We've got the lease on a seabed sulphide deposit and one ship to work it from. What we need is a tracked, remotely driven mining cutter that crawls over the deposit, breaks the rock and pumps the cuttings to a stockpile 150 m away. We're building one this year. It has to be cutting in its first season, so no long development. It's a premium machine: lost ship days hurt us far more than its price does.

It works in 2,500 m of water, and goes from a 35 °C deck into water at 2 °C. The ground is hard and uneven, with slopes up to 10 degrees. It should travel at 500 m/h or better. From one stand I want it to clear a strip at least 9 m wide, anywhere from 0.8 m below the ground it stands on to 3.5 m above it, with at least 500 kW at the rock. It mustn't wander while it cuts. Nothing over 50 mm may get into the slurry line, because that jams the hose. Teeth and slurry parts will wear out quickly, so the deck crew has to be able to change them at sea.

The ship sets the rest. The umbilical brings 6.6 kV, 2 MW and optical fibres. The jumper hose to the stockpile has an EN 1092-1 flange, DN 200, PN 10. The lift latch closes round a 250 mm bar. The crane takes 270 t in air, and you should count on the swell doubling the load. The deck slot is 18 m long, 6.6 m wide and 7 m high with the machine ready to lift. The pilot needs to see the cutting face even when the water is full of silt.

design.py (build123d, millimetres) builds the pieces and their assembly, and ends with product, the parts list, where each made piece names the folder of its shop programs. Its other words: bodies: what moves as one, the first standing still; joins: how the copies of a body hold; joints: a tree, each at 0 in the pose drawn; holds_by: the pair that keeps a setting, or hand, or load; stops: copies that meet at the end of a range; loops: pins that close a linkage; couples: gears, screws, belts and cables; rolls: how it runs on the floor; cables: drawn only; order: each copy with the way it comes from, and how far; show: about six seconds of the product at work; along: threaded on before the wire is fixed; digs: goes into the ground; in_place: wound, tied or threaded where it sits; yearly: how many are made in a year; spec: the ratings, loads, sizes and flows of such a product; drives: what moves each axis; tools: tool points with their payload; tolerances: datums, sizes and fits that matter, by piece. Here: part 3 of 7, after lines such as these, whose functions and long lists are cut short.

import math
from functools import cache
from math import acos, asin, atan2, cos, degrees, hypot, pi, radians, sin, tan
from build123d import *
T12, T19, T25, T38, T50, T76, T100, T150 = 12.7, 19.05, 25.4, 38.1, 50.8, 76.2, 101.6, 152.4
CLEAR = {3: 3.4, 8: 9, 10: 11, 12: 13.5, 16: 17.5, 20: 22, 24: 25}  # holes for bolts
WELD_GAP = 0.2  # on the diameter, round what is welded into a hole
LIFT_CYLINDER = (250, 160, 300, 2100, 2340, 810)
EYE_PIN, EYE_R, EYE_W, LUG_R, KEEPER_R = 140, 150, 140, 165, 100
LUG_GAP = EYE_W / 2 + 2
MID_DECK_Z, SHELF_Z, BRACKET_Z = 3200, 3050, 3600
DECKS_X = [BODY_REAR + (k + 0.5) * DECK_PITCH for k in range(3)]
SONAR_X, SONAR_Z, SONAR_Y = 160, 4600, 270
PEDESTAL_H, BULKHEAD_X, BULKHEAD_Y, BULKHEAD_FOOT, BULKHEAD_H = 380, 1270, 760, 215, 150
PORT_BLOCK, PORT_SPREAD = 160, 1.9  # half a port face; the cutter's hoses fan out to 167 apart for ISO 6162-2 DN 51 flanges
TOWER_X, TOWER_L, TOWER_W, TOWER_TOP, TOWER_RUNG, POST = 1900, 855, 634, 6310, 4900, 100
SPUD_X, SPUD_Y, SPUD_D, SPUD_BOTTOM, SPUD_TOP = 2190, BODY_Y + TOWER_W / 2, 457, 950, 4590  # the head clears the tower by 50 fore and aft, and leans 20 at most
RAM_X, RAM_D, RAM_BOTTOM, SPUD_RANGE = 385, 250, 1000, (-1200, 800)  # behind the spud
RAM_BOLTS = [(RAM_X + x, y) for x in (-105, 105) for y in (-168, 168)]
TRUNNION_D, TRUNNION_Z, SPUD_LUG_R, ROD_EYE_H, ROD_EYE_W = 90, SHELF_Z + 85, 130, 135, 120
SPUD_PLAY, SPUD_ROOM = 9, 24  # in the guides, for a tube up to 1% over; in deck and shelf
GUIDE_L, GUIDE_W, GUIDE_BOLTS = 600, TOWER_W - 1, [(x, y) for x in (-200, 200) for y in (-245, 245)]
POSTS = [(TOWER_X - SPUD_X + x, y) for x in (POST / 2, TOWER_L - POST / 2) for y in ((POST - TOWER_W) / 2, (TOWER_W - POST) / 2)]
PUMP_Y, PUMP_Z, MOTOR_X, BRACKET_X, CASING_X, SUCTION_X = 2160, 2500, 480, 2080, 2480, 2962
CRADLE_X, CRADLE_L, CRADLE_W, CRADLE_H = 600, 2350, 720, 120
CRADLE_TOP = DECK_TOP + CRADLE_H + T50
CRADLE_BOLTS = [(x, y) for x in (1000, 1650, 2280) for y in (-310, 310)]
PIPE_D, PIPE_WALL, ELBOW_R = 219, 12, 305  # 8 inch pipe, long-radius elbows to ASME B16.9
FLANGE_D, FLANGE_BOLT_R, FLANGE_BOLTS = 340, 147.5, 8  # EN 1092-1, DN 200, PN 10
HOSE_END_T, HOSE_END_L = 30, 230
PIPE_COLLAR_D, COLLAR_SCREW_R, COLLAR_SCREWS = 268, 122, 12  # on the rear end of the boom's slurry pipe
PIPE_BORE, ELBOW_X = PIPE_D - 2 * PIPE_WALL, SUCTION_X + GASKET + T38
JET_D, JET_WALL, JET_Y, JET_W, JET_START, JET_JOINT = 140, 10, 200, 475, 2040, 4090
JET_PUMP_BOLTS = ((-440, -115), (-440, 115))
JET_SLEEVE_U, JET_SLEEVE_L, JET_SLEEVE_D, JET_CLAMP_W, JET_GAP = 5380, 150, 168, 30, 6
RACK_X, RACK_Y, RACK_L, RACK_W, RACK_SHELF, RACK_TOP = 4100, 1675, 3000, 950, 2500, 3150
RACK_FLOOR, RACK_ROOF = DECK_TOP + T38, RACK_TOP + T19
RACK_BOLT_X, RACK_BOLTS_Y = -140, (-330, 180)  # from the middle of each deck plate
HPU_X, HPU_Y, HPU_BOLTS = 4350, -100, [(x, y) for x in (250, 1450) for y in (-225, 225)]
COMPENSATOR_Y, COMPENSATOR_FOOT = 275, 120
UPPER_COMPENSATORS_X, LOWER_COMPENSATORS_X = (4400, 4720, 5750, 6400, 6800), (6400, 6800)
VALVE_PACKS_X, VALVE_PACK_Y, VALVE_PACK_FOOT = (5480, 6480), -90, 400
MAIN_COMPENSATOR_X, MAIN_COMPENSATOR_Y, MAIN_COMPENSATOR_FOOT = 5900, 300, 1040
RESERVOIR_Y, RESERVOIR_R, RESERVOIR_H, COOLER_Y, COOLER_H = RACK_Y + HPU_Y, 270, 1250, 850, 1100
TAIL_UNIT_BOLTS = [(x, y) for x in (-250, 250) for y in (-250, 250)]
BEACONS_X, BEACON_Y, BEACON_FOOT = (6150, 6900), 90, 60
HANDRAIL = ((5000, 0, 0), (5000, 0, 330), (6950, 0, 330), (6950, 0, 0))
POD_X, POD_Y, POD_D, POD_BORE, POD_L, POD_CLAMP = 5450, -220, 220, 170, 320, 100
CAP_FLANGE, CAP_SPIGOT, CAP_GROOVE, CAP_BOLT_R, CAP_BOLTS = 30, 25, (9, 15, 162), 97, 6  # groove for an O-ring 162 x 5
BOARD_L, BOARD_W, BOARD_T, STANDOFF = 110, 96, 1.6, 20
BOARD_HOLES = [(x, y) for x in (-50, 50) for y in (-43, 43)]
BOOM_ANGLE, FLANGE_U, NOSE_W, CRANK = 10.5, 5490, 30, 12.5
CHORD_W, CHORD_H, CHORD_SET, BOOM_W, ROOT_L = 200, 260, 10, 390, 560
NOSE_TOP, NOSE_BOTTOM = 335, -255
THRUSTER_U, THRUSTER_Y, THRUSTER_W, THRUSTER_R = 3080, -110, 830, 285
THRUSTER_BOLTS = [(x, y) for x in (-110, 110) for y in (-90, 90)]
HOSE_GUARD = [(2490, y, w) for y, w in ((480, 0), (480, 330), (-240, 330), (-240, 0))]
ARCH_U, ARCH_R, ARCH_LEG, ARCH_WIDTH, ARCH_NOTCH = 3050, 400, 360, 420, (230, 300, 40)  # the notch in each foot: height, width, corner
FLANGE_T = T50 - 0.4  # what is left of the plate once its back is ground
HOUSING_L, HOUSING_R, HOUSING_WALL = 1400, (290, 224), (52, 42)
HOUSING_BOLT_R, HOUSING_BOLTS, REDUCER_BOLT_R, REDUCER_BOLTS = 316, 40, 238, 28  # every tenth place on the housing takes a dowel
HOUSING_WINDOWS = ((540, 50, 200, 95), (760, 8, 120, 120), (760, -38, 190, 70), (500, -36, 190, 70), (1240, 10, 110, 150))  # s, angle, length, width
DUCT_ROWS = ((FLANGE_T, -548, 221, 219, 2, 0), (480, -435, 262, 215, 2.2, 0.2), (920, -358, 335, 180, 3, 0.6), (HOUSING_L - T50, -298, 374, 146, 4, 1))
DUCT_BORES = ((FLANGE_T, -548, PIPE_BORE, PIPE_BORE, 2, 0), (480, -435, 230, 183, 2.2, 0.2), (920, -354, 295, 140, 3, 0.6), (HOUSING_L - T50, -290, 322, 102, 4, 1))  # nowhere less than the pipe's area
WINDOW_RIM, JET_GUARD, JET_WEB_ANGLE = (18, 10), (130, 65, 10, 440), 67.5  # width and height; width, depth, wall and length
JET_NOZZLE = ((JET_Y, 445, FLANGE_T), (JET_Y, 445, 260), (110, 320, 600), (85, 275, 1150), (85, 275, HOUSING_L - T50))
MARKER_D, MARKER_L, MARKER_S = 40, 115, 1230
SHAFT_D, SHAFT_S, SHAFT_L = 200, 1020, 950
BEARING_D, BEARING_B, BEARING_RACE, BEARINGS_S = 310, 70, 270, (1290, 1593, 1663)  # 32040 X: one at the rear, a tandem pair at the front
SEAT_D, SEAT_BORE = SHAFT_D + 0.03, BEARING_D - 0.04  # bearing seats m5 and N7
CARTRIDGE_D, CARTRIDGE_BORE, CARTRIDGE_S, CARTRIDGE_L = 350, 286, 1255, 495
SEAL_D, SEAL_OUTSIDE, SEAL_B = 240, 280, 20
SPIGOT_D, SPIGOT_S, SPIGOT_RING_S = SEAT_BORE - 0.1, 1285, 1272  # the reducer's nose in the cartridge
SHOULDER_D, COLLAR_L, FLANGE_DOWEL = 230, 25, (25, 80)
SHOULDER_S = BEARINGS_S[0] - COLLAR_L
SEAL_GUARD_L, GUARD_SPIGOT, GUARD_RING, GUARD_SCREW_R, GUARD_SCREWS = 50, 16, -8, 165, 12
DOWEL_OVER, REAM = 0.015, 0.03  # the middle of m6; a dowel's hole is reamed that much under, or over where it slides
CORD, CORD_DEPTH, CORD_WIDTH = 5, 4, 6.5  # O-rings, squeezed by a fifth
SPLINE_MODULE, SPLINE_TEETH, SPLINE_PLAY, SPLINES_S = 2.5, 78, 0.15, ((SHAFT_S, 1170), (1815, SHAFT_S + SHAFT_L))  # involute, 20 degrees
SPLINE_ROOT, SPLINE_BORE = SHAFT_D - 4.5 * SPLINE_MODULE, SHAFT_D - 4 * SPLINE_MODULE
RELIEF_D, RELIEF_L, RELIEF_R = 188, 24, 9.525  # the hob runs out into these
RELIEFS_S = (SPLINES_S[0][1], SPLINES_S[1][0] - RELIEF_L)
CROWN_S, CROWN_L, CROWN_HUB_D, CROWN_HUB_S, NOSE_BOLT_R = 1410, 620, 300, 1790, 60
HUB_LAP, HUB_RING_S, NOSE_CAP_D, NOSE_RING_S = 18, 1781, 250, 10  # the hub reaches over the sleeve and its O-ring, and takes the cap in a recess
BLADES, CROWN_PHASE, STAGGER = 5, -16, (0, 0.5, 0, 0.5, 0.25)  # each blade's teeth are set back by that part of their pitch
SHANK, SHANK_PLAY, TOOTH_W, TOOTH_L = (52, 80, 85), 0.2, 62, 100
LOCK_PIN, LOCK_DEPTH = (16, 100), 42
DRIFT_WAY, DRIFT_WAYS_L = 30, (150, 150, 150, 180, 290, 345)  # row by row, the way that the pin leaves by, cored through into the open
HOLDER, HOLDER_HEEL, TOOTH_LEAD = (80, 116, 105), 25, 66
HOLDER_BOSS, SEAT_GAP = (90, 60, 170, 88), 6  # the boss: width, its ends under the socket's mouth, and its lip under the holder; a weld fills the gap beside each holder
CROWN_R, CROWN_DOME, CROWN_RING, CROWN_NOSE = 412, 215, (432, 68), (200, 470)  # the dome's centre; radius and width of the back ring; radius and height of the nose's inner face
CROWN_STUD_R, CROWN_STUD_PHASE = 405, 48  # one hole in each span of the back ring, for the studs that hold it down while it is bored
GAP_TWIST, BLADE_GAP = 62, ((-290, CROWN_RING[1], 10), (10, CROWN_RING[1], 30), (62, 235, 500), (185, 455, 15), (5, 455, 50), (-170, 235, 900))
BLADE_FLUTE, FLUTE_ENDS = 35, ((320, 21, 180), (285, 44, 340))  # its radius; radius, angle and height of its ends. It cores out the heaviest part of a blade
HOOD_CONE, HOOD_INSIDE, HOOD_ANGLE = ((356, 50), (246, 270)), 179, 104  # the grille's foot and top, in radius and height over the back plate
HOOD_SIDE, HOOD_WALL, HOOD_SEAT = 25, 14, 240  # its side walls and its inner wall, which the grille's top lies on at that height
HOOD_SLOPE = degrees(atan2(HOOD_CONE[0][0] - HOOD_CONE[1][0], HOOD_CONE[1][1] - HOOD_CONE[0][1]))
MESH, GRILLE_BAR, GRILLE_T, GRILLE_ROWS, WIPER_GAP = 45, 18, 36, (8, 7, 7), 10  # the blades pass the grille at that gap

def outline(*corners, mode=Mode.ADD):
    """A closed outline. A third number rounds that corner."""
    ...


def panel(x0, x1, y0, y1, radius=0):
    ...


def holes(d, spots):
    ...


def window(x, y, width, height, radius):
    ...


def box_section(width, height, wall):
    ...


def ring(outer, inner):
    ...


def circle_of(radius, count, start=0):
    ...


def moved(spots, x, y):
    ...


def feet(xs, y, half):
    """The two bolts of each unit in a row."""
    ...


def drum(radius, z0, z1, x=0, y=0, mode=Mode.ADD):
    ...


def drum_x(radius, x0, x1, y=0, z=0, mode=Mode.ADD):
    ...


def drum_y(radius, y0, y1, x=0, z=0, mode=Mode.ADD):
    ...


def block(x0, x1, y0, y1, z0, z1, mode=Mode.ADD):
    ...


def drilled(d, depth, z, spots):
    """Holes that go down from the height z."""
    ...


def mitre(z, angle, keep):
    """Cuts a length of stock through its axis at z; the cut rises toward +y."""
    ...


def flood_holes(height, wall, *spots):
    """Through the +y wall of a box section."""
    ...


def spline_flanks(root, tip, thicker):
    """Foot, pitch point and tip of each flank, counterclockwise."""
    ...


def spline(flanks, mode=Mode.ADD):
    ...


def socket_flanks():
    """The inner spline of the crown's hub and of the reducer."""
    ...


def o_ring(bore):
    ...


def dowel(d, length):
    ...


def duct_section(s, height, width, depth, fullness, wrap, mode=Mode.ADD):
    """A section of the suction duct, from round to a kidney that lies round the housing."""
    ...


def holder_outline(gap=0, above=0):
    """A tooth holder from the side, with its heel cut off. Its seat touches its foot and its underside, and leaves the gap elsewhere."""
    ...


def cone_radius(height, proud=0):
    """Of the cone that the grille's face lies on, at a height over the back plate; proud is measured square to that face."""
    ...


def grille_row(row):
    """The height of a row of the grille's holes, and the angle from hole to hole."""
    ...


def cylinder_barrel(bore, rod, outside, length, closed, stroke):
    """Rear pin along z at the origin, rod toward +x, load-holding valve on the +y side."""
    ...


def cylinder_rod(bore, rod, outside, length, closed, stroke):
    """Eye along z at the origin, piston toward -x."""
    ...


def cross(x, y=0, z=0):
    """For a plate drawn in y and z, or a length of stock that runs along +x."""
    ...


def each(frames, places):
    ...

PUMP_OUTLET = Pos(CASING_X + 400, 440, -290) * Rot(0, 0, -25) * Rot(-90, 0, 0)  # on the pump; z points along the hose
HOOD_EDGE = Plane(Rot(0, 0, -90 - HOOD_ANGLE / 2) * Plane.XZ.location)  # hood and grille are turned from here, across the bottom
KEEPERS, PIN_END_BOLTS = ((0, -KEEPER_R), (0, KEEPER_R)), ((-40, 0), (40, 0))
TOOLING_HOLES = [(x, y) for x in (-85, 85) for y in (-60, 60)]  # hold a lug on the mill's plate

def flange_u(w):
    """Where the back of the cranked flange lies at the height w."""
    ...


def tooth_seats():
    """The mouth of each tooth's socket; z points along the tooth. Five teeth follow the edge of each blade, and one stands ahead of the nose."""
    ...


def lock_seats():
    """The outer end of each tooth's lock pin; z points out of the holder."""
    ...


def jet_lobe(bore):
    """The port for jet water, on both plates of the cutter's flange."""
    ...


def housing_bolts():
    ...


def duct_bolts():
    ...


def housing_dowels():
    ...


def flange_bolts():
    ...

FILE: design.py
def make_slurry_end_flange():
    # Takes the slurry hose. It is screwed to the collar on a film of sealant, with the screws' heads sunk under the hose's face
    with BuildPart() as part:
        with BuildSketch():
            ring(FLANGE_D, PIPE_BORE)
            holes(20, flange_bolts())
            holes(CLEAR[8], circle_of(COLLAR_SCREW_R, COLLAR_SCREWS))
        extrude(amount=T38)
        drilled(14, 9, 9, circle_of(COLLAR_SCREW_R, COLLAR_SCREWS))
    return part.part


def make_slurry_nose_flange():
    with BuildPart() as part:
        with BuildSketch():
            with Locations((0, DUCT_ROWS[0][1])):
                ring(FLANGE_D + 10, PIPE_BORE)
            holes(24, duct_bolts())
        extrude(amount=T50)
    return part.part


def make_jet_saddle_front():
    with BuildPart() as part:
        with BuildSketch():
            outline((JET_Y - 100, NOSE_TOP), (JET_Y + 100, NOSE_TOP), (JET_Y + 85, JET_W - 15), (JET_Y - 85, JET_W - 15))
            holes(JET_D + WELD_GAP, [(JET_Y, JET_W)])
        extrude(amount=T25)
    return part.part


def make_jet_saddle_rear():
    with BuildPart() as part:
        with BuildSketch():
            outline((JET_Y - 110, BOOM_W), (JET_Y + 110, BOOM_W), (JET_Y + 85, JET_W - 15), (JET_Y - 85, JET_W - 15))
            holes(JET_D + WELD_GAP, [(JET_Y, JET_W)])
        extrude(amount=T25)
    return part.part


def make_jet_pipe_front():
    with BuildPart() as part:
        with BuildSketch():
            ring(JET_D, JET_D - 2 * JET_WALL)
        extrude(amount=JET_SLEEVE_U - JET_GAP / 2 - JET_JOINT - T25)
    return part.part


def make_jet_pipe_stub():
    length = flange_u(JET_W) - JET_SLEEVE_U - JET_GAP / 2
    with BuildPart() as part:
        with BuildSketch():
            ring(JET_D, JET_D - 2 * JET_WALL)
        extrude(amount=length + 200)
        mitre(length, CRANK, Keep.BOTTOM)
    return part.part


def make_jet_pipe_sleeve():
    # Pushed over both pipes' ends, it lets the boom bend without straining them.
    with BuildPart() as part:
        with BuildSketch():
            ring(JET_SLEEVE_D, JET_D - 0.2)
        extrude(amount=JET_SLEEVE_L / 2, both=True)
    return part.part


def make_jet_pipe_clamp():
    # Its band, its lock and the screw that draws it shut are drawn as one
    with BuildPart() as part:
        with BuildSketch():
            Circle(JET_SLEEVE_D / 2 + 4)
            panel(-35, 35, 0, JET_SLEEVE_D / 2 + 30, 8)
            holes(JET_SLEEVE_D, [(0, 0)])
        extrude(amount=JET_CLAMP_W / 2, both=True)
    return part.part


def make_jet_flange_tapped():
    with BuildPart() as part:
        with BuildSketch():
            ring(240, JET_D - 2 * JET_WALL)
            holes(16, circle_of(96, 6))
        extrude(amount=T25)
    return part.part


def make_jet_flange():
    with BuildPart() as part:
        with BuildSketch():
            ring(240, JET_D - 2 * JET_WALL)
            holes(CLEAR[16], circle_of(96, 6))
        extrude(amount=T25)
    return part.part


def make_jet_pipe_rear():
    with BuildPart() as part:
        with BuildSketch():
            ring(JET_D, JET_D - 2 * JET_WALL)
        extrude(amount=JET_JOINT - T25 - JET_START)
    return part.part


def make_thruster_pad():
    with BuildPart() as part:
        with BuildSketch():
            RectangleRounded(300, 260, 25)
            holes(16, THRUSTER_BOLTS)
        extrude(amount=T38)
    return part.part


def make_thruster_guard():
    # Rolled arch; its first leg lies along x.
    with BuildPart() as part:
        with BuildSketch(Plane.XZ):
            with Locations((ARCH_LEG, ARCH_R + T25)):
                ring(2 * (ARCH_R + T25), 2 * ARCH_R)
                Rectangle(4 * ARCH_R, 4 * ARCH_R, align=(Align.MAX, Align.CENTER), mode=Mode.SUBTRACT)
            panel(0, ARCH_LEG, 0, T25)
            panel(0, ARCH_LEG, 2 * ARCH_R + T25, 2 * (ARCH_R + T25))
        extrude(amount=ARCH_WIDTH / 2, both=True)
        with BuildSketch():
            RectangleRounded(2 * ARCH_NOTCH[0], *ARCH_NOTCH[1:])
        extrude(amount=2 * (ARCH_R + T25), mode=Mode.SUBTRACT)
    return part.part


def make_hose_guard():
    # Hoop on the boom's deck that keeps the hoses off the thruster.
    with BuildPart() as part:
        with BuildLine():
            FilletPolyline(*HOSE_GUARD, radius=120)
        with BuildSketch():
            with Locations(HOSE_GUARD[0][:2]):
                ring(50, 40)
        sweep()
    return part.part


def make_boom_lifting_eye():
    with BuildPart() as part:
        with BuildSketch():
            outline((640, BOOM_W), (1080, BOOM_W), (860, BOOM_W + 210, 90))
            holes(70, [(860, BOOM_W + 85)])
        extrude(amount=T50)
    return part.part


def make_jet_pump():
    # Its spigot slides into the jet pipe; the little that leaks there is sea water
    foot = BOOM_W - JET_W
    with BuildPart() as part:
        drum_x(76, -520, 0)
        block(-365, -275, -45, 45, 40, 80)
        drum_x(JET_D / 2 - JET_WALL - 0.3, -5, 40)
        block(-480, -400, -140, 140, foot, foot + 20)
        drum_x(50, -250, 40, mode=Mode.SUBTRACT)
        for x in (-220, -170, -120):
            drum_y(18, -80, 80, x, mode=Mode.SUBTRACT)
        drilled(32, 10, 80, feet([-320], 0, 24))
        drilled(CLEAR[16], 20, foot + 20, JET_PUMP_BOLTS)
    return part.part


def make_lift_barrel():
    return cylinder_barrel(*LIFT_CYLINDER)


def make_lift_rod():
    return cylinder_rod(*LIFT_CYLINDER)


def make_thruster_duct():
    foot = BOOM_W + T38 - THRUSTER_W
    with BuildPart() as part:
        with BuildSketch():
            outline((THRUSTER_R - 36, -140), (THRUSTER_R - 20, -140), (THRUSTER_R, 100, 60), (THRUSTER_R, 150), (THRUSTER_R - 18, 150), (THRUSTER_R - 36, 80, 60))
        revolve(axis=Axis.Y)
        drum_y(60, -230, -30)
        drum_y(20, -40, 60)
        block(-THRUSTER_R + 28, THRUSTER_R - 28, -120, -60, -7, 7)
        block(-7, 7, -120, -60, -THRUSTER_R + 28, THRUSTER_R - 28)
        block(-45, 45, -100, 60, foot + 10, -THRUSTER_R + 26)
        block(-140, 140, -120, 120, foot, foot + 20)
        drilled(CLEAR[16], 20, foot + 20, THRUSTER_BOLTS)
    return part.part


def make_thruster_propeller():
    with BuildPart() as part:
        with BuildSketch(*[Plane(Rot(0, 90 * k, 0) * Pos(0, 20, 142) * Rot(0, 0, 24) * Rot(90, 0, 0)) for k in range(4)]):
            Ellipse(82, 100)
        extrude(amount=4, both=True)
        drum_y(52, -29, 85)
        drum_y(20.1, -30, 61, mode=Mode.SUBTRACT)
    return part.part


# ---------------------------------------------------------------- cutter


def make_housing_flange():
    # Its back is ground square to the cartridge's bores after welding.
    with BuildPart() as part:
        with BuildSketch():
            Circle(345)
            jet_lobe(70)
            with Locations((0, DUCT_ROWS[0][1])):
                Circle(FLANGE_D / 2 + 5)
            panel(-120, 120, DUCT_ROWS[0][1], -280)
            holes(PIPE_BORE, [(0, DUCT_ROWS[0][1])])
            holes(436, [(0, 0)])
            holes(CLEAR[24], housing_bolts() + duct_bolts())
            holes(FLANGE_DOWEL[0] + REAM, housing_dowels())
        extrude(amount=FLANGE_T)
        drilled(24, 42, 42, circle_of(REDUCER_BOLT_R, REDUCER_BOLTS))
    return part.part


def make_cutter_housing():
    # Tapered shell round the reducer, with rimmed flooding windows on both sides.
    def shell(proud):
        with BuildSketch(Plane.XZ) as wall:
            outline(*[(r + proud, s) for r, s in ((HOUSING_R[0] - HOUSING_WALL[0], FLANGE_T), (HOUSING_R[0], FLANGE_T), (HOUSING_R[1], HOUSING_L - T50), (HOUSING_R[1] - HOUSING_WALL[1], HOUSING_L - T50))])
        return wall.sketch

    def windows(rim):
        with BuildSketch(*[Plane(Rot(0, 0, a) * cross(150, 0, s)) for a in (angle, 180 - angle)]) as both:
            RectangleRounded(width + 2 * rim, length + 2 * rim, min(width, length) / 2 - 2 + rim)
        return both.sketch

    with BuildPart() as part:
        for s, angle, length, width in HOUSING_WINDOWS:
            extrude(windows(WINDOW_RIM[0]), amount=200)
        revolve(shell(WINDOW_RIM[1]), axis=Axis.Z, mode=Mode.INTERSECT)
        revolve(shell(0), axis=Axis.Z)
        for s, angle, length, width in HOUSING_WINDOWS:
            extrude(windows(0), amount=200, mode=Mode.SUBTRACT)
    return part.part


def make_suction_duct():
    # Flattens from the round pipe to the kidney-shaped mouth behind the crown.
    with BuildPart() as part:
        for rows, mode in ((DUCT_ROWS, Mode.ADD), (DUCT_BORES, Mode.SUBTRACT)):
            for row in rows:
                with BuildSketch(Plane.XY.offset(row[0])):
                    duct_section(*row)
            loft(mode=mode)
    return part.part


def make_jet_nozzle_pipe():
    # Carries jet water along the housing to the crown.
    with BuildPart() as part:
        with BuildLine():
            FilletPolyline(*JET_NOZZLE, radius=270)
        with BuildSketch(Plane.XY.offset(FLANGE_T)):
            with Locations(JET_NOZZLE[0][:2]):
                ring(90, 70)
        sweep()
    return part.part


def make_jet_pipe_guard():
    # Channel over the pipe, where rock falls on it.
    with BuildPart() as part:
        with BuildSketch():
            width, depth, wall, length = JET_GUARD
            outline((-width / 2, 0), (width / 2, 0), (width / 2, depth), (width / 2 - wall, depth), (width / 2 - wall, wall), (wall - width / 2, wall), (wall - width / 2, depth), (-width / 2, depth))
        extrude(amount=length)
    return part.part


def make_depth_marker():
    # Stands upright on the jet pipe, so that the pilot sees how deep the crown is sunk.
    with BuildPart() as part:
        drum(MARKER_D / 2, -MARKER_D, MARKER_L)
        mitre(0, BOOM_ANGLE + CRANK, Keep.TOP)
    return part.part


def make_jet_pipe_web():
    # Fills the corner between housing and pipe.
    with BuildPart() as part:
        with BuildSketch():
            taper = (HOUSING_R[0] - HOUSING_R[1]) / (HOUSING_L - T50 - FLANGE_T)
            outline(*[(HOUSING_R[0] - taper * (s - FLANGE_T), s) for s in (480, 170)], (432, 170), (425, 240), (325, 480))
        extrude(amount=T19)
    return part.part


def make_back_plate():
    with BuildPart() as part:
        with BuildSketch():
            ring(2 * CROWN_R - 16, CARTRIDGE_D + WELD_GAP)
            duct_section(*DUCT_BORES[-1], mode=Mode.SUBTRACT)
            holes(70, [JET_NOZZLE[-1][:2]])
        extrude(amount=T50)
    return part.part


def make_bearing_cartridge():
    # Holds the tapered roller bearings back to back, in seats ground in line after welding; the rear seat also centres the reducer's nose. It shares the reducer's oil, which the compensator in the boom's nose holds over the sea's pressure
    with BuildPart() as part:
        drum(CARTRIDGE_D / 2, CARTRIDGE_S, CARTRIDGE_S + CARTRIDGE_L)
        drum(CARTRIDGE_BORE / 2, CARTRIDGE_S, CARTRIDGE_S + CARTRIDGE_L, mode=Mode.SUBTRACT)
        drum(SEAT_BORE / 2, CARTRIDGE_S, BEARINGS_S[0] + BEARING_B, mode=Mode.SUBTRACT)
        drum(SEAT_BORE / 2, BEARINGS_S[1], CARTRIDGE_S + CARTRIDGE_L, mode=Mode.SUBTRACT)
        chamfer([part.edges().filter_by(GeomType.CIRCLE).group_by(Axis.Z)[k].sort_by(SortBy.RADIUS)[0] for k in (0, -1)], 2)
        drilled(10, 26, CARTRIDGE_S + CARTRIDGE_L, circle_of(GUARD_SCREW_R, GUARD_SCREWS))
    return part.part


def make_suction_hood():
    # Stands over the whole mouth of the duct, and carries the grille on all four sides. Its side walls are the anvils that the blades break lumps on.
    (radius, foot), mouth, inner = HOOD_CONE[0], DUCT_BORES[-1][3] / 2 - DUCT_BORES[-1][1] + 1, HOOD_INSIDE + HOOD_WALL
    seat = [(cone_radius(height, -GRILLE_T), height) for height in (foot, HOOD_SEAT)]
    with BuildPart() as part:
        with BuildSketch(HOOD_EDGE):
            outline((HOOD_INSIDE, 0), (radius, 0), (radius, foot), *seat, (HOOD_INSIDE, HOOD_SEAT))
        revolve(axis=Axis.Z, revolution_arc=HOOD_ANGLE)
        with BuildPart(mode=Mode.SUBTRACT):
            with BuildSketch(HOOD_EDGE):
                outline((inner, 0), (mouth, 0), (mouth, 15), (seat[0][0], foot - 6), (seat[0][0], HOOD_SEAT), (inner, HOOD_SEAT))
            revolve(axis=Axis.Z, revolution_arc=HOOD_ANGLE)
            for way in (-1, 1):
                split(bisect_by=Plane(Rot(0, 0, way * HOOD_ANGLE / 2 - 90) * Rot(90 * way, 0, 0)).offset(HOOD_SIDE))
    return part.part


def make_sizing_grille():
    (_, foot), (_, top) = HOOD_CONE
    seat = [(cone_radius(height, -GRILLE_T), height) for height in (HOOD_SEAT, foot)]
    with BuildPart() as part:
        with BuildSketch(HOOD_EDGE):
            outline(*HOOD_CONE, (HOOD_INSIDE, top), (HOOD_INSIDE, HOOD_SEAT), *seat)
        revolve(axis=Axis.Z, revolution_arc=HOOD_ANGLE)
        for row, count in enumerate(GRILLE_ROWS):
            height, step = grille_row(row)
            with BuildSketch(*[Plane(Rot(0, 0, (k - (count - 1) / 2) * step - 90) * Pos(cone_radius(height), 0, height) * Rot(0, 90 - HOOD_SLOPE, 0)) for k in range(count)]):
                Circle(MESH / 2)
            extrude(amount=GRILLE_T + 5, both=True, mode=Mode.SUBTRACT)
    return part.part


def make_bearing_cup():
    # The front pair is matched to share 560 kN, and lasts over 7000 hours at the drives' rated loads. Cup and cone are drawn as plain rings of the bearing's overall width
    with BuildPart() as part:
        with BuildSketch():
            ring(BEARING_D, BEARING_RACE)
        extrude(amount=BEARING_B)
    return part.part


def make_bearing_cone():
    with BuildPart() as part:
        with BuildSketch():
            ring(BEARING_RACE - 0.2, SHAFT_D)
        extrude(amount=BEARING_B)
    return part.part


def make_cutter_shaft():
    # Quenched and tempered bar, ground, with a solid shoulder, and a spline and a round-cornered relief at each end. It runs in oil from end to end
    with BuildPart() as part:
        with BuildSketch(Plane.XZ):
            outline((0, SHAFT_S), (SEAT_D / 2, SHAFT_S), (SEAT_D / 2, RELIEFS_S[0] + RELIEF_L), (SHOULDER_D / 2, RELIEFS_S[0] + RELIEF_L), (SHOULDER_D / 2, SHOULDER_S),
                    (SEAT_D / 2, SHOULDER_S, RELIEF_R), (SEAT_D / 2, SHAFT_S + SHAFT_L), (0, SHAFT_S + SHAFT_L))
        revolve(axis=Axis.Z)
        for start, end in SPLINES_S:
            with BuildSketch(Plane.XY.offset(start)):
                Circle(SHAFT_D)
                spline(spline_flanks(SPLINE_ROOT, SHAFT_D + 1, -SPLINE_PLAY), Mode.SUBTRACT)
            extrude(amount=end - start, mode=Mode.SUBTRACT)
        with BuildSketch(Plane.XZ):
            for s in RELIEFS_S:
                panel(RELIEF_D / 2, RELIEF_D, s - RELIEF_R, s + RELIEF_L + RELIEF_R, RELIEF_R)
        revolve(axis=Axis.Z, mode=Mode.SUBTRACT)
        drilled(24, 62, SHAFT_S + SHAFT_L, circle_of(NOSE_BOLT_R, 4, 45))
    return part.part


def make_shaft_collar():
    # Bridges the shoulder's fillet for the rear bearing
    with BuildPart() as part:
        drum(SEAL_D / 2, SHOULDER_S, BEARINGS_S[0])
        drum(SEAT_D / 2 + 0.05, SHOULDER_S, BEARINGS_S[0], mode=Mode.SUBTRACT)
        chamfer(part.edges().group_by(Axis.Z)[0].sort_by(SortBy.RADIUS)[0], 10)
    return part.part


def make_sleeve_seal():
    return o_ring(SEAL_D - 2 * CORD_DEPTH)


def make_seal_sleeve():
    # The seal runs on it. It is faced to length at assembly, for 0.05 to 0.1 of end play in the bearings
    length = CROWN_HUB_S - BEARINGS_S[-1] - BEARING_B
    with BuildPart() as part:
        drum(SEAL_D / 2, 0, length)
        drum(SEAT_D / 2 + 0.05, 0, length, mode=Mode.SUBTRACT)
        with BuildSketch(Plane.XY.offset(length - CROWN_HUB_S + HUB_RING_S - CORD_WIDTH / 2)):
            ring(SEAL_D + 2, SEAL_D - 2 * CORD_DEPTH)
        extrude(amount=CORD_WIDTH, mode=Mode.SUBTRACT)
        chamfer(part.edges().group_by(Axis.Z)[0] + part.edges().group_by(Axis.Z)[-1], 1)
    return part.part


def make_cutter_seal():
    with BuildPart() as part:
        with BuildSketch():
            ring(SEAL_OUTSIDE, SEAL_D)
        extrude(amount=SEAL_B)
    return part.part


def make_seal_guard():
    # Carries the seal, is centred in the front bearings' seat, and ends in a grease-packed labyrinth round the hub
    with BuildPart() as part:
        drum(CARTRIDGE_D / 2, 0, SEAL_GUARD_L)
        drum(SPIGOT_D / 2, -GUARD_SPIGOT, 0)
        drum(SEAL_D / 2 + 2, -GUARD_SPIGOT, SEAL_GUARD_L, mode=Mode.SUBTRACT)
        drum(SEAL_OUTSIDE / 2, -GUARD_SPIGOT, SEAL_B - GUARD_SPIGOT, mode=Mode.SUBTRACT)
        drum(CROWN_HUB_D / 2 + 1.5, CROWN_HUB_S - HUB_LAP - 2 - CARTRIDGE_S - CARTRIDGE_L, SEAL_GUARD_L, mode=Mode.SUBTRACT)
        chamfer(part.edges().group_by(Axis.Z)[0], 1)
        with BuildSketch(Plane.XY.offset(GUARD_RING - CORD_WIDTH / 2)):
            ring(CARTRIDGE_D, BEARING_D - 2 * CORD_DEPTH)
        extrude(amount=CORD_WIDTH, mode=Mode.SUBTRACT)
        drilled(CLEAR[10], SEAL_GUARD_L, SEAL_GUARD_L, circle_of(GUARD_SCREW_R, GUARD_SCREWS))
    return part.part

def make_reducer_case():
    # Three planet stages, with the motor flanged on behind. Its nose alone centres it; the flange has play all round
    with BuildPart() as part:
        drum(262, -40, 0)
        drum(215, -5, 440)
        drum(190, 430, 840)
        drum(160, 830, CARTRIDGE_S - 5)
        drum(SPIGOT_D / 2, CARTRIDGE_S - 10, SPIGOT_S)
        with BuildSketch(Plane.XY.offset(SPIGOT_RING_S - CORD_WIDTH / 2)):
            ring(CARTRIDGE_D, BEARING_D - 2 * CORD_DEPTH)
        extrude(amount=CORD_WIDTH, mode=Mode.SUBTRACT)
        drum(165, -420, -35)
        block(-PORT_BLOCK, PORT_BLOCK, 5 - PORT_BLOCK, PORT_BLOCK - 5, -520, -410)
        drum(135.1, 900, SPIGOT_S, mode=Mode.SUBTRACT)
        drum(146, 900, 960, mode=Mode.SUBTRACT)
        drilled(CLEAR[24] + 1, 40, 0, circle_of(REDUCER_BOLT_R, REDUCER_BOLTS))
    return part.part


def make_reducer_output():
    # Hollow splined output shaft
    with BuildPart() as part:
        drum(135, 900.1, SPLINES_S[0][1] - 5)
        drum(145, 900.1, 959.9)
        with BuildSketch(Plane.XY.offset(SHAFT_S - 5)):
            spline(socket_flanks())
            Circle(SPLINE_BORE / 2)
        extrude(amount=200, mode=Mode.SUBTRACT)
    return part.part


def make_spigot_seal():
    return o_ring(BEARING_D - 2 * CORD_DEPTH)


def make_crown(stock=0):
    # Back ring, five spiral blades and the nose boss, cast in a quenched and tempered grade that yields at 600 MPa. The blades reach in to the grille, and wipe it with their square leading faces.
    # Each tooth holder has an open seat, on which a jig sets it for welding, and each lock pin a way out. A flute in each blade's trailing face thins it, so that its neck can feed it.
    hub, (ring_r, ring_w), behind = (CROWN_HUB_D + WELD_GAP) / 2 - stock, CROWN_RING, CROWN_S - HOUSING_L
    width, mouth, foot, lip = HOLDER_BOSS
    with BuildPart() as part:
        with BuildSketch(Plane.XZ):
            with BuildLine():
                outer = CenterArc((0, CROWN_DOME), CROWN_R, 0, 58)
                Polyline(outer @ 1, ((outer @ 1).X - 8, CROWN_L), (0, CROWN_L), (0, 0), (ring_r - 8, 0), (ring_r, 8), (ring_r, ring_w - 8), (CROWN_R, ring_w + 12), outer @ 0)
            make_face()
        revolve(axis=Axis.Z)
        with BuildSketch(*[Plane(Rot(0, 0, GAP_TWIST + 360 * k / BLADES) * cross(120)) for k in range(BLADES)]):
            outline(*BLADE_GAP)
        extrude(amount=CROWN_R, mode=Mode.SUBTRACT)
        with Locations(*each(tooth_seats(), [Pos(0, -lip, -mouth)])):
            Box(width, lip + HOLDER[1] / 2 + 5, foot - mouth, align=(Align.CENTER, Align.MIN, Align.MAX))
        with BuildSketch(Plane.XZ):
            wiper = [(cone_radius(height, WIPER_GAP), height - behind) for radius, height in HOOD_CONE]
            outline((0, -foot), (wiper[0][0], -foot), *wiper, CROWN_NOSE, (hub, CROWN_NOSE[1]), (hub, 2 * CROWN_L), (0, 2 * CROWN_L))
        revolve(axis=Axis.Z, mode=Mode.SUBTRACT)
        for k in range(BLADES):
            start, end = (Vector(radius, 0, height).rotate(Axis.Z, angle + 360 * k / BLADES) for radius, angle, height in FLUTE_ENDS)
            with BuildSketch(Plane((start + end) / 2, x_dir=end - start, z_dir=(end - start).cross(Axis.Z.direction))):
                SlotCenterToCenter((end - start).length, 2 * BLADE_FLUTE)
                split(bisect_by=Plane.XZ)
            revolve(axis=Axis(start, end - start), mode=Mode.SUBTRACT)
        with BuildSketch(*[Plane(seat * Plane.YZ.location) for seat in tooth_seats()]):
            holder_outline(SEAT_GAP, HOLDER[2])
        extrude(amount=HOLDER[0] / 2 + SEAT_GAP, both=True, mode=Mode.SUBTRACT)
        for row, length in enumerate(DRIFT_WAYS_L):
            with Locations(*lock_seats()[row::len(DRIFT_WAYS_L)]):
                Cylinder(DRIFT_WAY / 2, length, align=(Align.CENTER, Align.CENTER, Align.MAX), mode=Mode.SUBTRACT)
        if not stock:
            drilled(CLEAR[10], ring_w, ring_w, circle_of(CROWN_STUD_R, BLADES, CROWN_STUD_PHASE))
    return part.part


def make_crown_hub(splined=True):
    # Welded into the crown, and splined to the shaft
    with BuildPart() as part:
        length, shaft_end = CROWN_S + CROWN_L - CROWN_HUB_S, SHAFT_S + SHAFT_L - CROWN_HUB_S
        with BuildSketch(Plane.XY.offset(-HUB_LAP)):
            ring(CROWN_HUB_D, SPLINE_BORE)
            if splined:
                spline(socket_flanks(), Mode.SUBTRACT)
        extrude(amount=HUB_LAP + length)
        drum(SEAL_D / 2 + 0.05, -HUB_LAP, 0, mode=Mode.SUBTRACT)
        drum(NOSE_CAP_D / 2 + 0.05, shaft_end, length, mode=Mode.SUBTRACT)
        chamfer([part.edges().group_by(Axis.Z)[k].sort_by(SortBy.RADIUS)[0] for k in (0, -1)], 2)
    return part.part


def make_nose_cap():
    # Seats on the shaft's end, keeps hub, sleeve and bearings in place, and shuts the oil in. It lies with its bolts, which are set in sealant, below the hub's rim.
    with BuildPart() as part:
        drum(NOSE_CAP_D / 2, 0, T38)
        chamfer(part.edges().sort_by(Axis.Z)[0], 1)
        with BuildSketch(Plane.XY.offset(NOSE_RING_S - CORD_WIDTH / 2)):
            ring(NOSE_CAP_D + 2, NOSE_CAP_D - 2 * CORD_DEPTH)
        extrude(amount=CORD_WIDTH, mode=Mode.SUBTRACT)
        drilled(CLEAR[24], T38, T38, circle_of(NOSE_BOLT_R, 4, 45))
    return part.part


def make_nose_seal():
    return o_ring(NOSE_CAP_D - 2 * CORD_DEPTH)


def make_tooth():
    # Chisel point. Its oblong shank sets the edge. The limiter's whole torque on one tooth stresses the shank to 400 MPa in the rear rows, and to 940 at the front.
    half = SHANK[1] / 2 + 6
    with BuildPart() as part:
        with BuildSketch(Plane.YZ):
            outline((-half, 0), (half, 0), (32, 35), (-16, TOOTH_L), (-24, TOOTH_L))
        extrude(amount=TOOTH_W / 2, both=True)
        Box(*SHANK, align=(Align.CENTER, Align.CENTER, Align.MAX))
        chamfer(part.edges().group_by(Axis.Z)[0], 3)
        drum_y(LOCK_PIN[0] / 2 + 0.25, -SHANK[1], SHANK[1], z=-LOCK_DEPTH, mode=Mode.SUBTRACT)
    return part.part


def make_tooth_holder():
    # Welded all round onto its seat on the crown.
    with BuildPart() as part:
        with BuildSketch(Plane.YZ):
            holder_outline()
        extrude(amount=HOLDER[0] / 2, both=True)
        chamfer(part.edges().group_by(Axis.Z)[-1], 5)
        Box(SHANK[0] + SHANK_PLAY, SHANK[1] + SHANK_PLAY, SHANK[2] + 2, align=(Align.CENTER, Align.CENTER, Align.MAX), mode=Mode.SUBTRACT)
        drum_y(LOCK_PIN[0] / 2, -HOLDER[1], HOLDER[1], z=-LOCK_DEPTH, mode=Mode.SUBTRACT)
    return part.part


def make_tooth_pin():
    # Driven through holder and shank, and on out to change the tooth
    return dowel(*LOCK_PIN)


def make_flange_dowel():
    # Four of these take the cutter's torque off the flange's screws
    return dowel(*FLANGE_DOWEL)


# ---------------------------------------------------------------- spuds


def make_spud_guide():
    # Wear plate that guides the spud
    with BuildPart() as part:
        with BuildSketch():
            RectangleRounded(GUIDE_L, GUIDE_W, 20)
            holes(SPUD_D + SPUD_PLAY, [(0, 0)])
            holes(RAM_D + 12, [(RAM_X, 0)])
            holes(CLEAR[16], GUIDE_BOLTS)
        extrude(amount=T76)
    return part.part


def make_spud_barrel():
    # Hangs through the tower's shelf, and swings fore and aft on its trunnions
    with BuildPart() as part:
        head = SPUD_TOP + SPUD_RANGE[0] - 60
        drum(RAM_D / 2, RAM_BOTTOM, head, RAM_X)
        block(RAM_X - 130, RAM_X + 130, -130.8, 130.8, TRUNNION_Z - 70, TRUNNION_Z + 70)
        drum_y(TRUNNION_D / 2, -200, 200, RAM_X, TRUNNION_Z)
        drum(100, RAM_BOTTOM + 60, head - 100, RAM_X, mode=Mode.SUBTRACT)
        drum(62.6, head - 110, head, RAM_X, mode=Mode.SUBTRACT)
    return part.part


def make_spud_trunnion_block():
    # Two of these carry each barrel
    with BuildPart() as part:
        height = TRUNNION_Z - SHELF_Z
        block(-130, 130, -37, 37, 0, 50)
        block(-72, 72, -37, 37, 0, height)
        drum_y(72, -37, 37, z=height)
        drum_y(TRUNNION_D / 2 + 0.05, -37, 37, z=height, mode=Mode.SUBTRACT)
        drilled(CLEAR[24], 50, 50, feet([0], 0, RAM_BOLTS[-1][0] - RAM_X))
    return part.part


def make_spud_rod():
    # Its spherical eye slides 12 each way on the pin, so that the guides alone take the spud's side load
    with BuildPart() as part:
        piston, eye = RAM_BOTTOM + 60 - SPUD_RANGE[0], SPUD_TOP + T100 + ROD_EYE_H
        drum(99.8, piston, piston + 170, RAM_X)
        drum(62.5, piston + 10, eye - 100, RAM_X)
        drum_y(SPUD_LUG_R - 10, -ROD_EYE_W / 2, ROD_EYE_W / 2, RAM_X, eye)
        drum_y(EYE_PIN / 2 + 0.05, -ROD_EYE_W, ROD_EYE_W, RAM_X, eye, mode=Mode.SUBTRACT)
    return part.part


def make_spud_tube():
    with BuildPart() as part:
        with BuildSketch():
            ring(SPUD_D, SPUD_D - 2 * 60)
        extrude(amount=SPUD_TOP - SPUD_BOTTOM)
    return part.part


def make_spud_head():
    with BuildPart() as part:
        with BuildSketch():
            Circle(SPUD_D / 2 + 10)
            outline((0, -200), (RAM_X + SPUD_LUG_R, -175, 20), (RAM_X + SPUD_LUG_R, 175, 20), (0, 200))
            window(RAM_X + 100, 0, 400, 2 * LUG_GAP, LUG_GAP - 2)  # the rod passes
            holes(50, [(0, 100)])
        extrude(amount=T100)
    return part.part


def make_spud_lug():
    # Two of these hold the pin of the rod's eye.
    with BuildPart() as part:
        with BuildSketch():
            Circle(SPUD_LUG_R)
            panel(2 - SPUD_LUG_R, SPUD_LUG_R - 2, -ROD_EYE_H, 0)
            holes(EYE_PIN, [(0, 0)])
            holes(16, KEEPERS)
            holes(8.5, TOOLING_HOLES)
        extrude(amount=T76)
    return part.part


def make_spud_eye():
    with BuildPart() as part:
        with BuildSketch():
            outline((-90, 0), (90, 0), (0, 200, 50))
            holes(50, [(0, 70)])
        extrude(amount=T38)
    return part.part


def make_spud_blade():
    # With two fins it makes the cross-shaped point
    half = SPUD_D / 2 - 22
    with BuildPart() as part:
        with BuildSketch():
            outline((-half, 0), (half, 0), (half, -80), (15, -340), (-15, -340), (-half, -80))
        extrude(amount=T76)
    return part.part


def make_spud_fin():
    half = SPUD_D / 2 - 22
    with BuildPart() as part:
        with BuildSketch():
            outline((T76 / 2, 0), (half, 0), (half, -80), (T76 / 2, -290))
        extrude(amount=T76)
    return part.part


def make_tower_lid():
    with BuildPart() as part:
        with BuildSketch():
            panel(TOWER_X - SPUD_X - 15, TOWER_X - SPUD_X + TOWER_L + 35, -TOWER_W / 2 - 15, TOWER_W / 2 + 15, 20)
            holes(CLEAR[16], POSTS)
        extrude(amount=T19)
    return part.part


# ---------------------------------------------------------------- pump, power and sensors


def make_pump_motor():
    with BuildPart() as part:
        drum_x(305, MOTOR_X, MOTOR_X + 110)
        fillet(part.edges().sort_by(Axis.X)[0], 25)
        drum_x(290, MOTOR_X + 100, BRACKET_X - 190)
        drum_x(340, BRACKET_X - 200, BRACKET_X - 90)
        drum_x(385, BRACKET_X - 100, BRACKET_X)
        for x in (1330, 1680):
            with Locations(Pos(x, 0, 0) * Rot(38, 0, 0)):
                drum(95, 250, 370)
                drum(55, 360, 410)
        for y, z in circle_of(275, 12, 15):  # screws of the end cover
            drum_x(12, MOTOR_X - 10, MOTOR_X + 5, y, z)
        for y, z in circle_of(362, 16, 11.25):  # and of the flange
            drum_x(15, BRACKET_X - 115, BRACKET_X - 95, y, z)
        with Locations(Pos(1120, 0, 0) * Rot(38, 0, 0) * Pos(0, 0, 350) * Rot(90, 0, 0)):  # lifting eye
            Torus(58, 18)
        drum_x(205, MOTOR_X + 150, BRACKET_X - 280, mode=Mode.SUBTRACT)
        drum_x(60.1, MOTOR_X + 60, BRACKET_X, mode=Mode.SUBTRACT)
    return part.part


def make_pump_frame():
    foot, x = CRADLE_TOP - PUMP_Z, CRADLE_BOLTS[4][0]
    with BuildPart() as part:
        drum_x(400, BRACKET_X, BRACKET_X + 70)
        drum_x(365, BRACKET_X + 60, CASING_X - 40)
        drum_x(410, CASING_X - 50, CASING_X)
        block(x - 110, x + 110, -250, 250, foot + 10, -200)
        block(CRADLE_BOLTS[0][0] - 70, x + 120, -350, 350, foot, foot + 50)
        for saddle in (CRADLE_BOLTS[0][0], CRADLE_BOLTS[2][0]):
            block(saddle - 50, saddle + 50, -200, 200, foot + 10, -210)
        drum_x(290, MOTOR_X, BRACKET_X - 200, mode=Mode.SUBTRACT)
        block(x - 70, x + 70, -420, -250, 30, 200, mode=Mode.SUBTRACT)
        drum_x(60.1, BRACKET_X, CASING_X, mode=Mode.SUBTRACT)
        drilled(CLEAR[24], 50, foot + 50, CRADLE_BOLTS)
    return part.part


def make_pump_casing():
    middle = CASING_X + 200
    with BuildPart() as part:
        drum_x(460, CASING_X, CASING_X + 400)
        fillet(part.edges().filter_by(GeomType.CIRCLE), 45)
        drum_x(FLANGE_D / 2, CASING_X + 390, SUCTION_X)
        with Locations(PUMP_OUTLET):
            drum(125, -480, 0)
            drum(FLANGE_D / 2, -T38, 0)
        drum_x(390, middle - 110, middle + 110, mode=Mode.SUBTRACT)
        with Locations(PUMP_OUTLET):
            drum(PIPE_BORE / 2, -480, 0, mode=Mode.SUBTRACT)
            drilled(20, 35, 0, flange_bolts())
        drum_x(PIPE_BORE / 2, middle, SUCTION_X, mode=Mode.SUBTRACT)
        drum_x(60.1, CASING_X, middle, mode=Mode.SUBTRACT)
        for y, z in flange_bolts():
            drum_x(10, SUCTION_X - 35, SUCTION_X, y, z, mode=Mode.SUBTRACT)
    return part.part


def make_pump_rotor():
    # Cage rotor, shaft and three-vane impeller
    middle = CASING_X + 200
    with BuildPart() as part:
        drum_x(60, MOTOR_X + 61, middle - 80)
        drum_x(202, MOTOR_X + 152, BRACKET_X - 282)
        drum_x(330, middle - 105, middle - 70)
        with Locations(*[Rot(120 * k, 0, 0) for k in range(3)]):
            block(middle - 75, middle + 100, -40, 290, 90, 120)
    return part.part


def make_hose_end():
    # Each end of the two slurry hoses
    with BuildPart() as part:
        drum(FLANGE_D / 2, 0, HOSE_END_T)
        drum(PIPE_D / 2 + 8, 10, HOSE_END_L)
        drum(PIPE_BORE / 2, 0, HOSE_END_L, mode=Mode.SUBTRACT)
        drilled(CLEAR[20], HOSE_END_T, HOSE_END_T, flange_bolts())
    return part.part


def make_transformer():
    # Balances the pump on the right flank
    with BuildPart() as part:
        block(CRADLE_X + 150, CRADLE_X + CRADLE_L - 100, -260, 260, 40, 880)
        fillet(part.edges().filter_by(Axis.X).group_by(Axis.Z)[-1], 80)
        block(CRADLE_X + 150, CRADLE_X + CRADLE_L - 100, -350, 350, 0, 50)
        for k in range(6):
            block(CRADLE_X + 230 + 320 * k, CRADLE_X + 260 + 320 * k, -330, 330, 45, 760)
        drilled(CLEAR[24], 50, 50, CRADLE_BOLTS)
    return part.part


def make_termination_box():
    # The ship's umbilical ends at its socket
    with BuildPart() as part:
        block(-330, 330, -450, 450, 40, 400)
        fillet(part.edges().filter_by(Axis.Z), 50)
        block(-430, 430, -320, 320, 0, 50)
        drum_x(110, 320, 560, z=230)
        drilled(CLEAR[24], 50, 50, feet([0], -250, 390) + feet([0], 250, 390))
    return part.part


def make_junction_box():
    with BuildPart() as part:
        block(-150, 150, -200, 200, 15, 880)
        fillet(part.edges().filter_by(Axis.Z), 25)
        for y in (-160, -110, 110, 160):  # blanked glands
            for z in range(500, 801, 60):
                drum_x(16, -175, -145, y, z)
        block(-230, 230, -150, 150, 0, 20)
        drilled(CLEAR[16], 20, 20, feet([0], 0, 200))
    return part.part


def make_hose_manifold():
    with BuildPart() as part:
        block(-95, 95, -110, 110, 20, 150)
        block(-160, 160, -60, 60, 0, T25)
        drilled(CLEAR[20], T25, T25, feet([0], 0, 130))
    return part.part


def make_hose_bulkhead():
    # Anchors each end of the cutter's hose loop
    with BuildPart() as part:
        block(-PORT_BLOCK, PORT_BLOCK, -PORT_BLOCK, PORT_BLOCK, 0, BULKHEAD_H)
        block(-BULKHEAD_FOOT - 30, BULKHEAD_FOOT + 30, -60, 60, 0, T25)
        drilled(CLEAR[16], T25, T25, feet([0], 0, BULKHEAD_FOOT))
    return part.part


def make_sonar_tilt_drive():
    with BuildPart() as part:
        drum_y(60, -SONAR_Y + 5, SONAR_Y - 5)
        for way in (-1, 1):
            drum_y(100, way * (SONAR_Y - 40), way * SONAR_Y)
            for x in (-75, 75):
                drum_y(8, way * (SONAR_Y - 30), way * SONAR_Y, x, mode=Mode.SUBTRACT)
    return part.part


def make_sonar_head():
    with BuildPart() as part:
        block(-270, 110, -SONAR_Y + 41, SONAR_Y - 41, -165, 165)
        fillet(part.edges().filter_by(Axis.X), 35)
        block(-280, -230, -185, 185, -120, 120, mode=Mode.SUBTRACT)
        drum_y(60.1, -SONAR_Y, SONAR_Y, mode=Mode.SUBTRACT)
    return part.part


def make_nose_sonar():
    # Hangs in its guard like a camera, and looks down at the crown
    with BuildPart() as part:
        block(-50, 50, -95, 95, -70, 0)
        with Locations(Location((-60, 0, -130), (0, -15, 0))):
            Box(200, 220, 130)
        drilled(12, 25, 0, [(0, -70), (0, 70)])
    return part.part


def make_anode():
    # Protects the steel in the sea
    with BuildPart() as part:
        block(-340, 340, -80, 80, 10, 160)
        chamfer(part.edges().group_by(Axis.Z)[-1], 25)
        block(-440, 440, -40, 40, 0, T25)
        drilled(CLEAR[20], T25, T25, feet([0], 0, 400))
    return part.part


# ---------------------------------------------------------------- racks


def make_rack_floor():
    # Drilled after welding; the holes that hold it down, together with the deck.
    with BuildPart() as part:
        with BuildSketch():
            panel(RACK_X, RACK_X + RACK_L - 10, -RACK_W / 2, RACK_W / 2)
            holes(CLEAR[24], [(x + RACK_BOLT_X, y) for x in DECKS_X for y in RACK_BOLTS_Y])
            holes(20, moved(HPU_BOLTS, HPU_X, HPU_Y))
            holes(12, feet(LOWER_COMPENSATORS_X, COMPENSATOR_Y, COMPENSATOR_FOOT))
        extrude(amount=T38)
    return part.part


def make_rack_post():
    length = RACK_TOP - POST - RACK_FLOOR
    with BuildPart() as part:
        with BuildSketch():
            box_section(POST, POST, 10)
        extrude(amount=length)
        flood_holes(POST, 10, 80, length - 80)
    return part.part


def make_rack_shelf():
    with BuildPart() as part:
        with BuildSketch():
            panel(RACK_X, RACK_X + RACK_L - 10, POST - RACK_W / 2, RACK_W / 2 - POST)
            holes(12, feet(UPPER_COMPENSATORS_X, COMPENSATOR_Y, COMPENSATOR_FOOT))
            holes(16, feet(VALVE_PACKS_X, VALVE_PACK_Y, VALVE_PACK_FOOT))
            window(4570, VALVE_PACK_Y, 560, 340, 80)
        extrude(amount=T25)
    return part.part


def make_rack_rail():
    with BuildPart() as part:
        with BuildSketch():
            box_section(POST, POST, 10)
        extrude(amount=RACK_L)
    return part.part


def make_rack_tie():
    length = RACK_W - 2 * POST
    with BuildPart() as part:
        with BuildSketch():
            box_section(POST, POST, 10)
        extrude(amount=length)
        flood_holes(POST, 10, 80, length - 80)
    return part.part


def make_rack_roof():
    with BuildPart() as part:
        with BuildSketch():
            panel(RACK_X + 20, RACK_X + RACK_L - 20, 20 - RACK_W / 2, RACK_W / 2 - 20, 30)
            holes(16, feet([MAIN_COMPENSATOR_X], MAIN_COMPENSATOR_Y, MAIN_COMPENSATOR_FOOT))
            holes(12, feet(BEACONS_X, BEACON_Y, BEACON_FOOT) + [(POD_X + x, POD_Y + y) for x in (-POD_CLAMP, POD_CLAMP) for y in (-135, 135)])
            for x in (POD_X - 620, POD_X + 620):
                window(x, POD_Y, 240, 200, 60)
        extrude(amount=T19)
    return part.part


def make_rack_handrail():
    with BuildPart() as part:
        with BuildLine():
            FilletPolyline(*HANDRAIL, radius=100)
        with BuildSketch():
            with Locations(HANDRAIL[0][:2]):
                ring(40, 30)
        sweep()
    return part.part


def make_power_unit():
    with BuildPart() as part:
        drum_x(265, 0, 1700, z=300)
        fillet(part.edges().sort_by(Axis.X)[0], 40)
        drum_x(215, 1690, 1900, z=300)
        drum_x(34, -10, 10, z=300)
        drum_x(25, -10, 0, z=300, mode=Mode.SUBTRACT)
        for x in (1890, 2110, 2330):
            drum_x(150, x, x + 230, z=300)
            block(x + 40, x + 190, -165, 165, 170, 500)
        for x in (HPU_BOLTS[0][0], HPU_BOLTS[2][0]):
            block(x - 70, x + 70, -255, 255, 0, T25)
            block(x - 50, x + 50, -140, 140, 10, 120)
        drilled(CLEAR[20], T25, T25, HPU_BOLTS)
    return part.part


def make_valve_pack():
    with BuildPart() as part:
        block(-350, 350, -190, 190, 15, 200)
        block(-430, 430, -100, 100, 0, 20)
        for x in (-230, 0, 230):
            block(x - 80, x + 80, -150, 150, 190, 340)
        drilled(CLEAR[16], 20, 20, feet([0], 0, VALVE_PACK_FOOT))
    return part.part


def make_compensator():
    with BuildPart() as part:
        block(-COMPENSATOR_FOOT - 20, COMPENSATOR_FOOT + 20, -50, 50, 0, 15)
        drum(88, 10, 440)
        for z in (60, 370):
            drum(95, z, z + 30)
        drum(25, 430, 480)
        drum_y(14, -94, 94, z=235)
        for way in (-1, 1):
            drum_y(10, way * 89, way * 94, z=235, mode=Mode.SUBTRACT)
        drilled(CLEAR[12], 15, 15, feet([0], 0, COMPENSATOR_FOOT))
    return part.part


def make_main_compensator():
    # Serves the pump motor on the left, and the transformer on the right, whose oil swings by 30 l.
    with BuildPart() as part:
        drum_x(100, -960, 960, z=130)
        drum_x(32, -998, -960, z=130)
        drum_x(10, -998, -992, z=130, mode=Mode.SUBTRACT)
        for way in (-1, 1):
            block(way * 940, way * 990, -108, 108, 10, 240)
            block(way * 900, way * (MAIN_COMPENSATOR_FOOT + 30), -60, 60, 0, 26)
        drilled(CLEAR[16], 26, 26, feet([0], 0, MAIN_COMPENSATOR_FOOT))
    return part.part


def make_reservoir():
    # Makes up the 67 l that a flank's three rods displace, and the 20 l that its oil shrinks in a dive, twice over
    with BuildPart() as part:
        drum(RESERVOIR_R, 10, RESERVOIR_H)
        fillet(part.edges().sort_by(Axis.Z)[-1], 60)
        for z in (160, RESERVOIR_H - 200):
            drum(RESERVOIR_R + 15, z, z + 40)
        block(-280, 280, -280, 280, 0, T25)
        drilled(CLEAR[20], T25, T25, TAIL_UNIT_BOLTS)
    return part.part


def make_oil_cooler():
    # Return filter and a bank of tubes in the open sea
    with BuildPart() as part:
        block(-280, 280, -280, 280, 0, T25)
        for z0, z1 in ((10, 140), (COOLER_H - 120, COOLER_H)):
            block(-200, 200, -200, 200, z0, z1)
        for x in (-160, -80, 0):
            for y in range(-160, 161, 80):
                drum(25, 130, COOLER_H - 110, x, y)
        drum(75, 130, COOLER_H - 110, 120)
        drilled(CLEAR[20], T25, T25, TAIL_UNIT_BOLTS)
    return part.part


def make_beacon():
    with BuildPart() as part:
        block(-BEACON_FOOT - 20, BEACON_FOOT + 20, -35, 35, 0, 15)
        drum(26, 10, 470)
        drum(34, 460, 540)
        drilled(CLEAR[12], 15, 15, feet([0], 0, BEACON_FOOT))
    return part.part


def make_camera():
    with BuildPart() as part:
        block(-50, 50, -95, 95, -50, 0)
        block(-130, 130, -140, 140, -200, -40)
        fillet(part.edges().filter_by(Axis.X).group_by(Axis.Z)[0], 40)
        for y, radius in ((-90, 34), (0, 45), (90, 34)):
            drum_x(radius, -165, -120, y, -115)
        drilled(12, 25, 0, [(0, -70), (0, 70)])
    return part.part


# ---------------------------------------------------------------- electronics pods


def make_pod_tube():
    # Dry housing for 2500 m of water
    with BuildPart() as part:
        drum(POD_D / 2, -POD_L / 2, POD_L / 2)
        drum(POD_BORE / 2 - 2, -POD_L / 2, POD_L / 2, mode=Mode.SUBTRACT)
        for z in (-POD_L / 2, POD_L / 2 - CAP_SPIGOT - 5):
            drum(POD_BORE / 2, z, z + CAP_SPIGOT + 5, mode=Mode.SUBTRACT)
        chamfer([part.edges().group_by(Axis.Z)[k].sort_by(SortBy.RADIUS)[0] for k in (0, -1)], 1.5)
        for z in (POD_L / 2, 22 - POD_L / 2):
            drilled(8, 22, z, circle_of(CAP_BOLT_R, CAP_BOLTS))
    return part.part


def make_pod_cap():
    # Carries a board inside and a connector outside
    with BuildPart() as part:
        drum(POD_D / 2, -CAP_FLANGE, 0)
        drum(POD_BORE / 2 - 0.05, 0, CAP_SPIGOT)
        chamfer(part.edges().sort_by(Axis.Z)[-1], 1)
        with BuildSketch(Plane.XY.offset(CAP_GROOVE[0])):
            ring(POD_D, CAP_GROOVE[2])
        extrude(amount=CAP_GROOVE[1] - CAP_GROOVE[0], mode=Mode.SUBTRACT)
        drilled(CLEAR[8], CAP_FLANGE, 0, circle_of(CAP_BOLT_R, CAP_BOLTS))
        drilled(3, 9, CAP_SPIGOT, BOARD_HOLES)
        drilled(20, CAP_FLANGE + CAP_SPIGOT, CAP_SPIGOT, [(0, 0)])
    return part.part


def make_pod_seal():
    return o_ring(CAP_GROOVE[2])


def make_pod_connector():
    with BuildPart() as part:
        with BuildSketch():
            RegularPolygon(18, 6, major_radius=False)
        extrude(amount=14)
        drum(16, 10, 70)
        drum(10, -30, 0)
    return part.part


def make_standoff():
    with BuildPart() as part:
        with BuildSketch():
            RegularPolygon(2.75, 6, major_radius=False)
        extrude(amount=STANDOFF)
        drum(1.5, -6, 0)
        drilled(3, 8, STANDOFF, [(0, 0)])
    return part.part


def make_control_board():
    # Controller, RS-485 link, six valve drivers and eight sensor inputs
    with BuildPart() as part:
        with BuildSketch():
            Rectangle(BOARD_L, BOARD_W)
            holes(3.2, BOARD_HOLES)
        extrude(amount=BOARD_T)
    return part.part


def make_pod_clamp():
    # Its two halves and the screws that draw them shut are drawn as one
    with BuildPart() as part:
        block(-30, 30, -118, 118, 10, POD_D + 50)
        block(-30, 30, -155, 155, 0, 15)
        drum_x(POD_D / 2, -30, 30, z=POD_D / 2 + 25, mode=Mode.SUBTRACT)
        drilled(CLEAR[12], 15, 15, [(0, -135), (0, 135)])
    return part.part
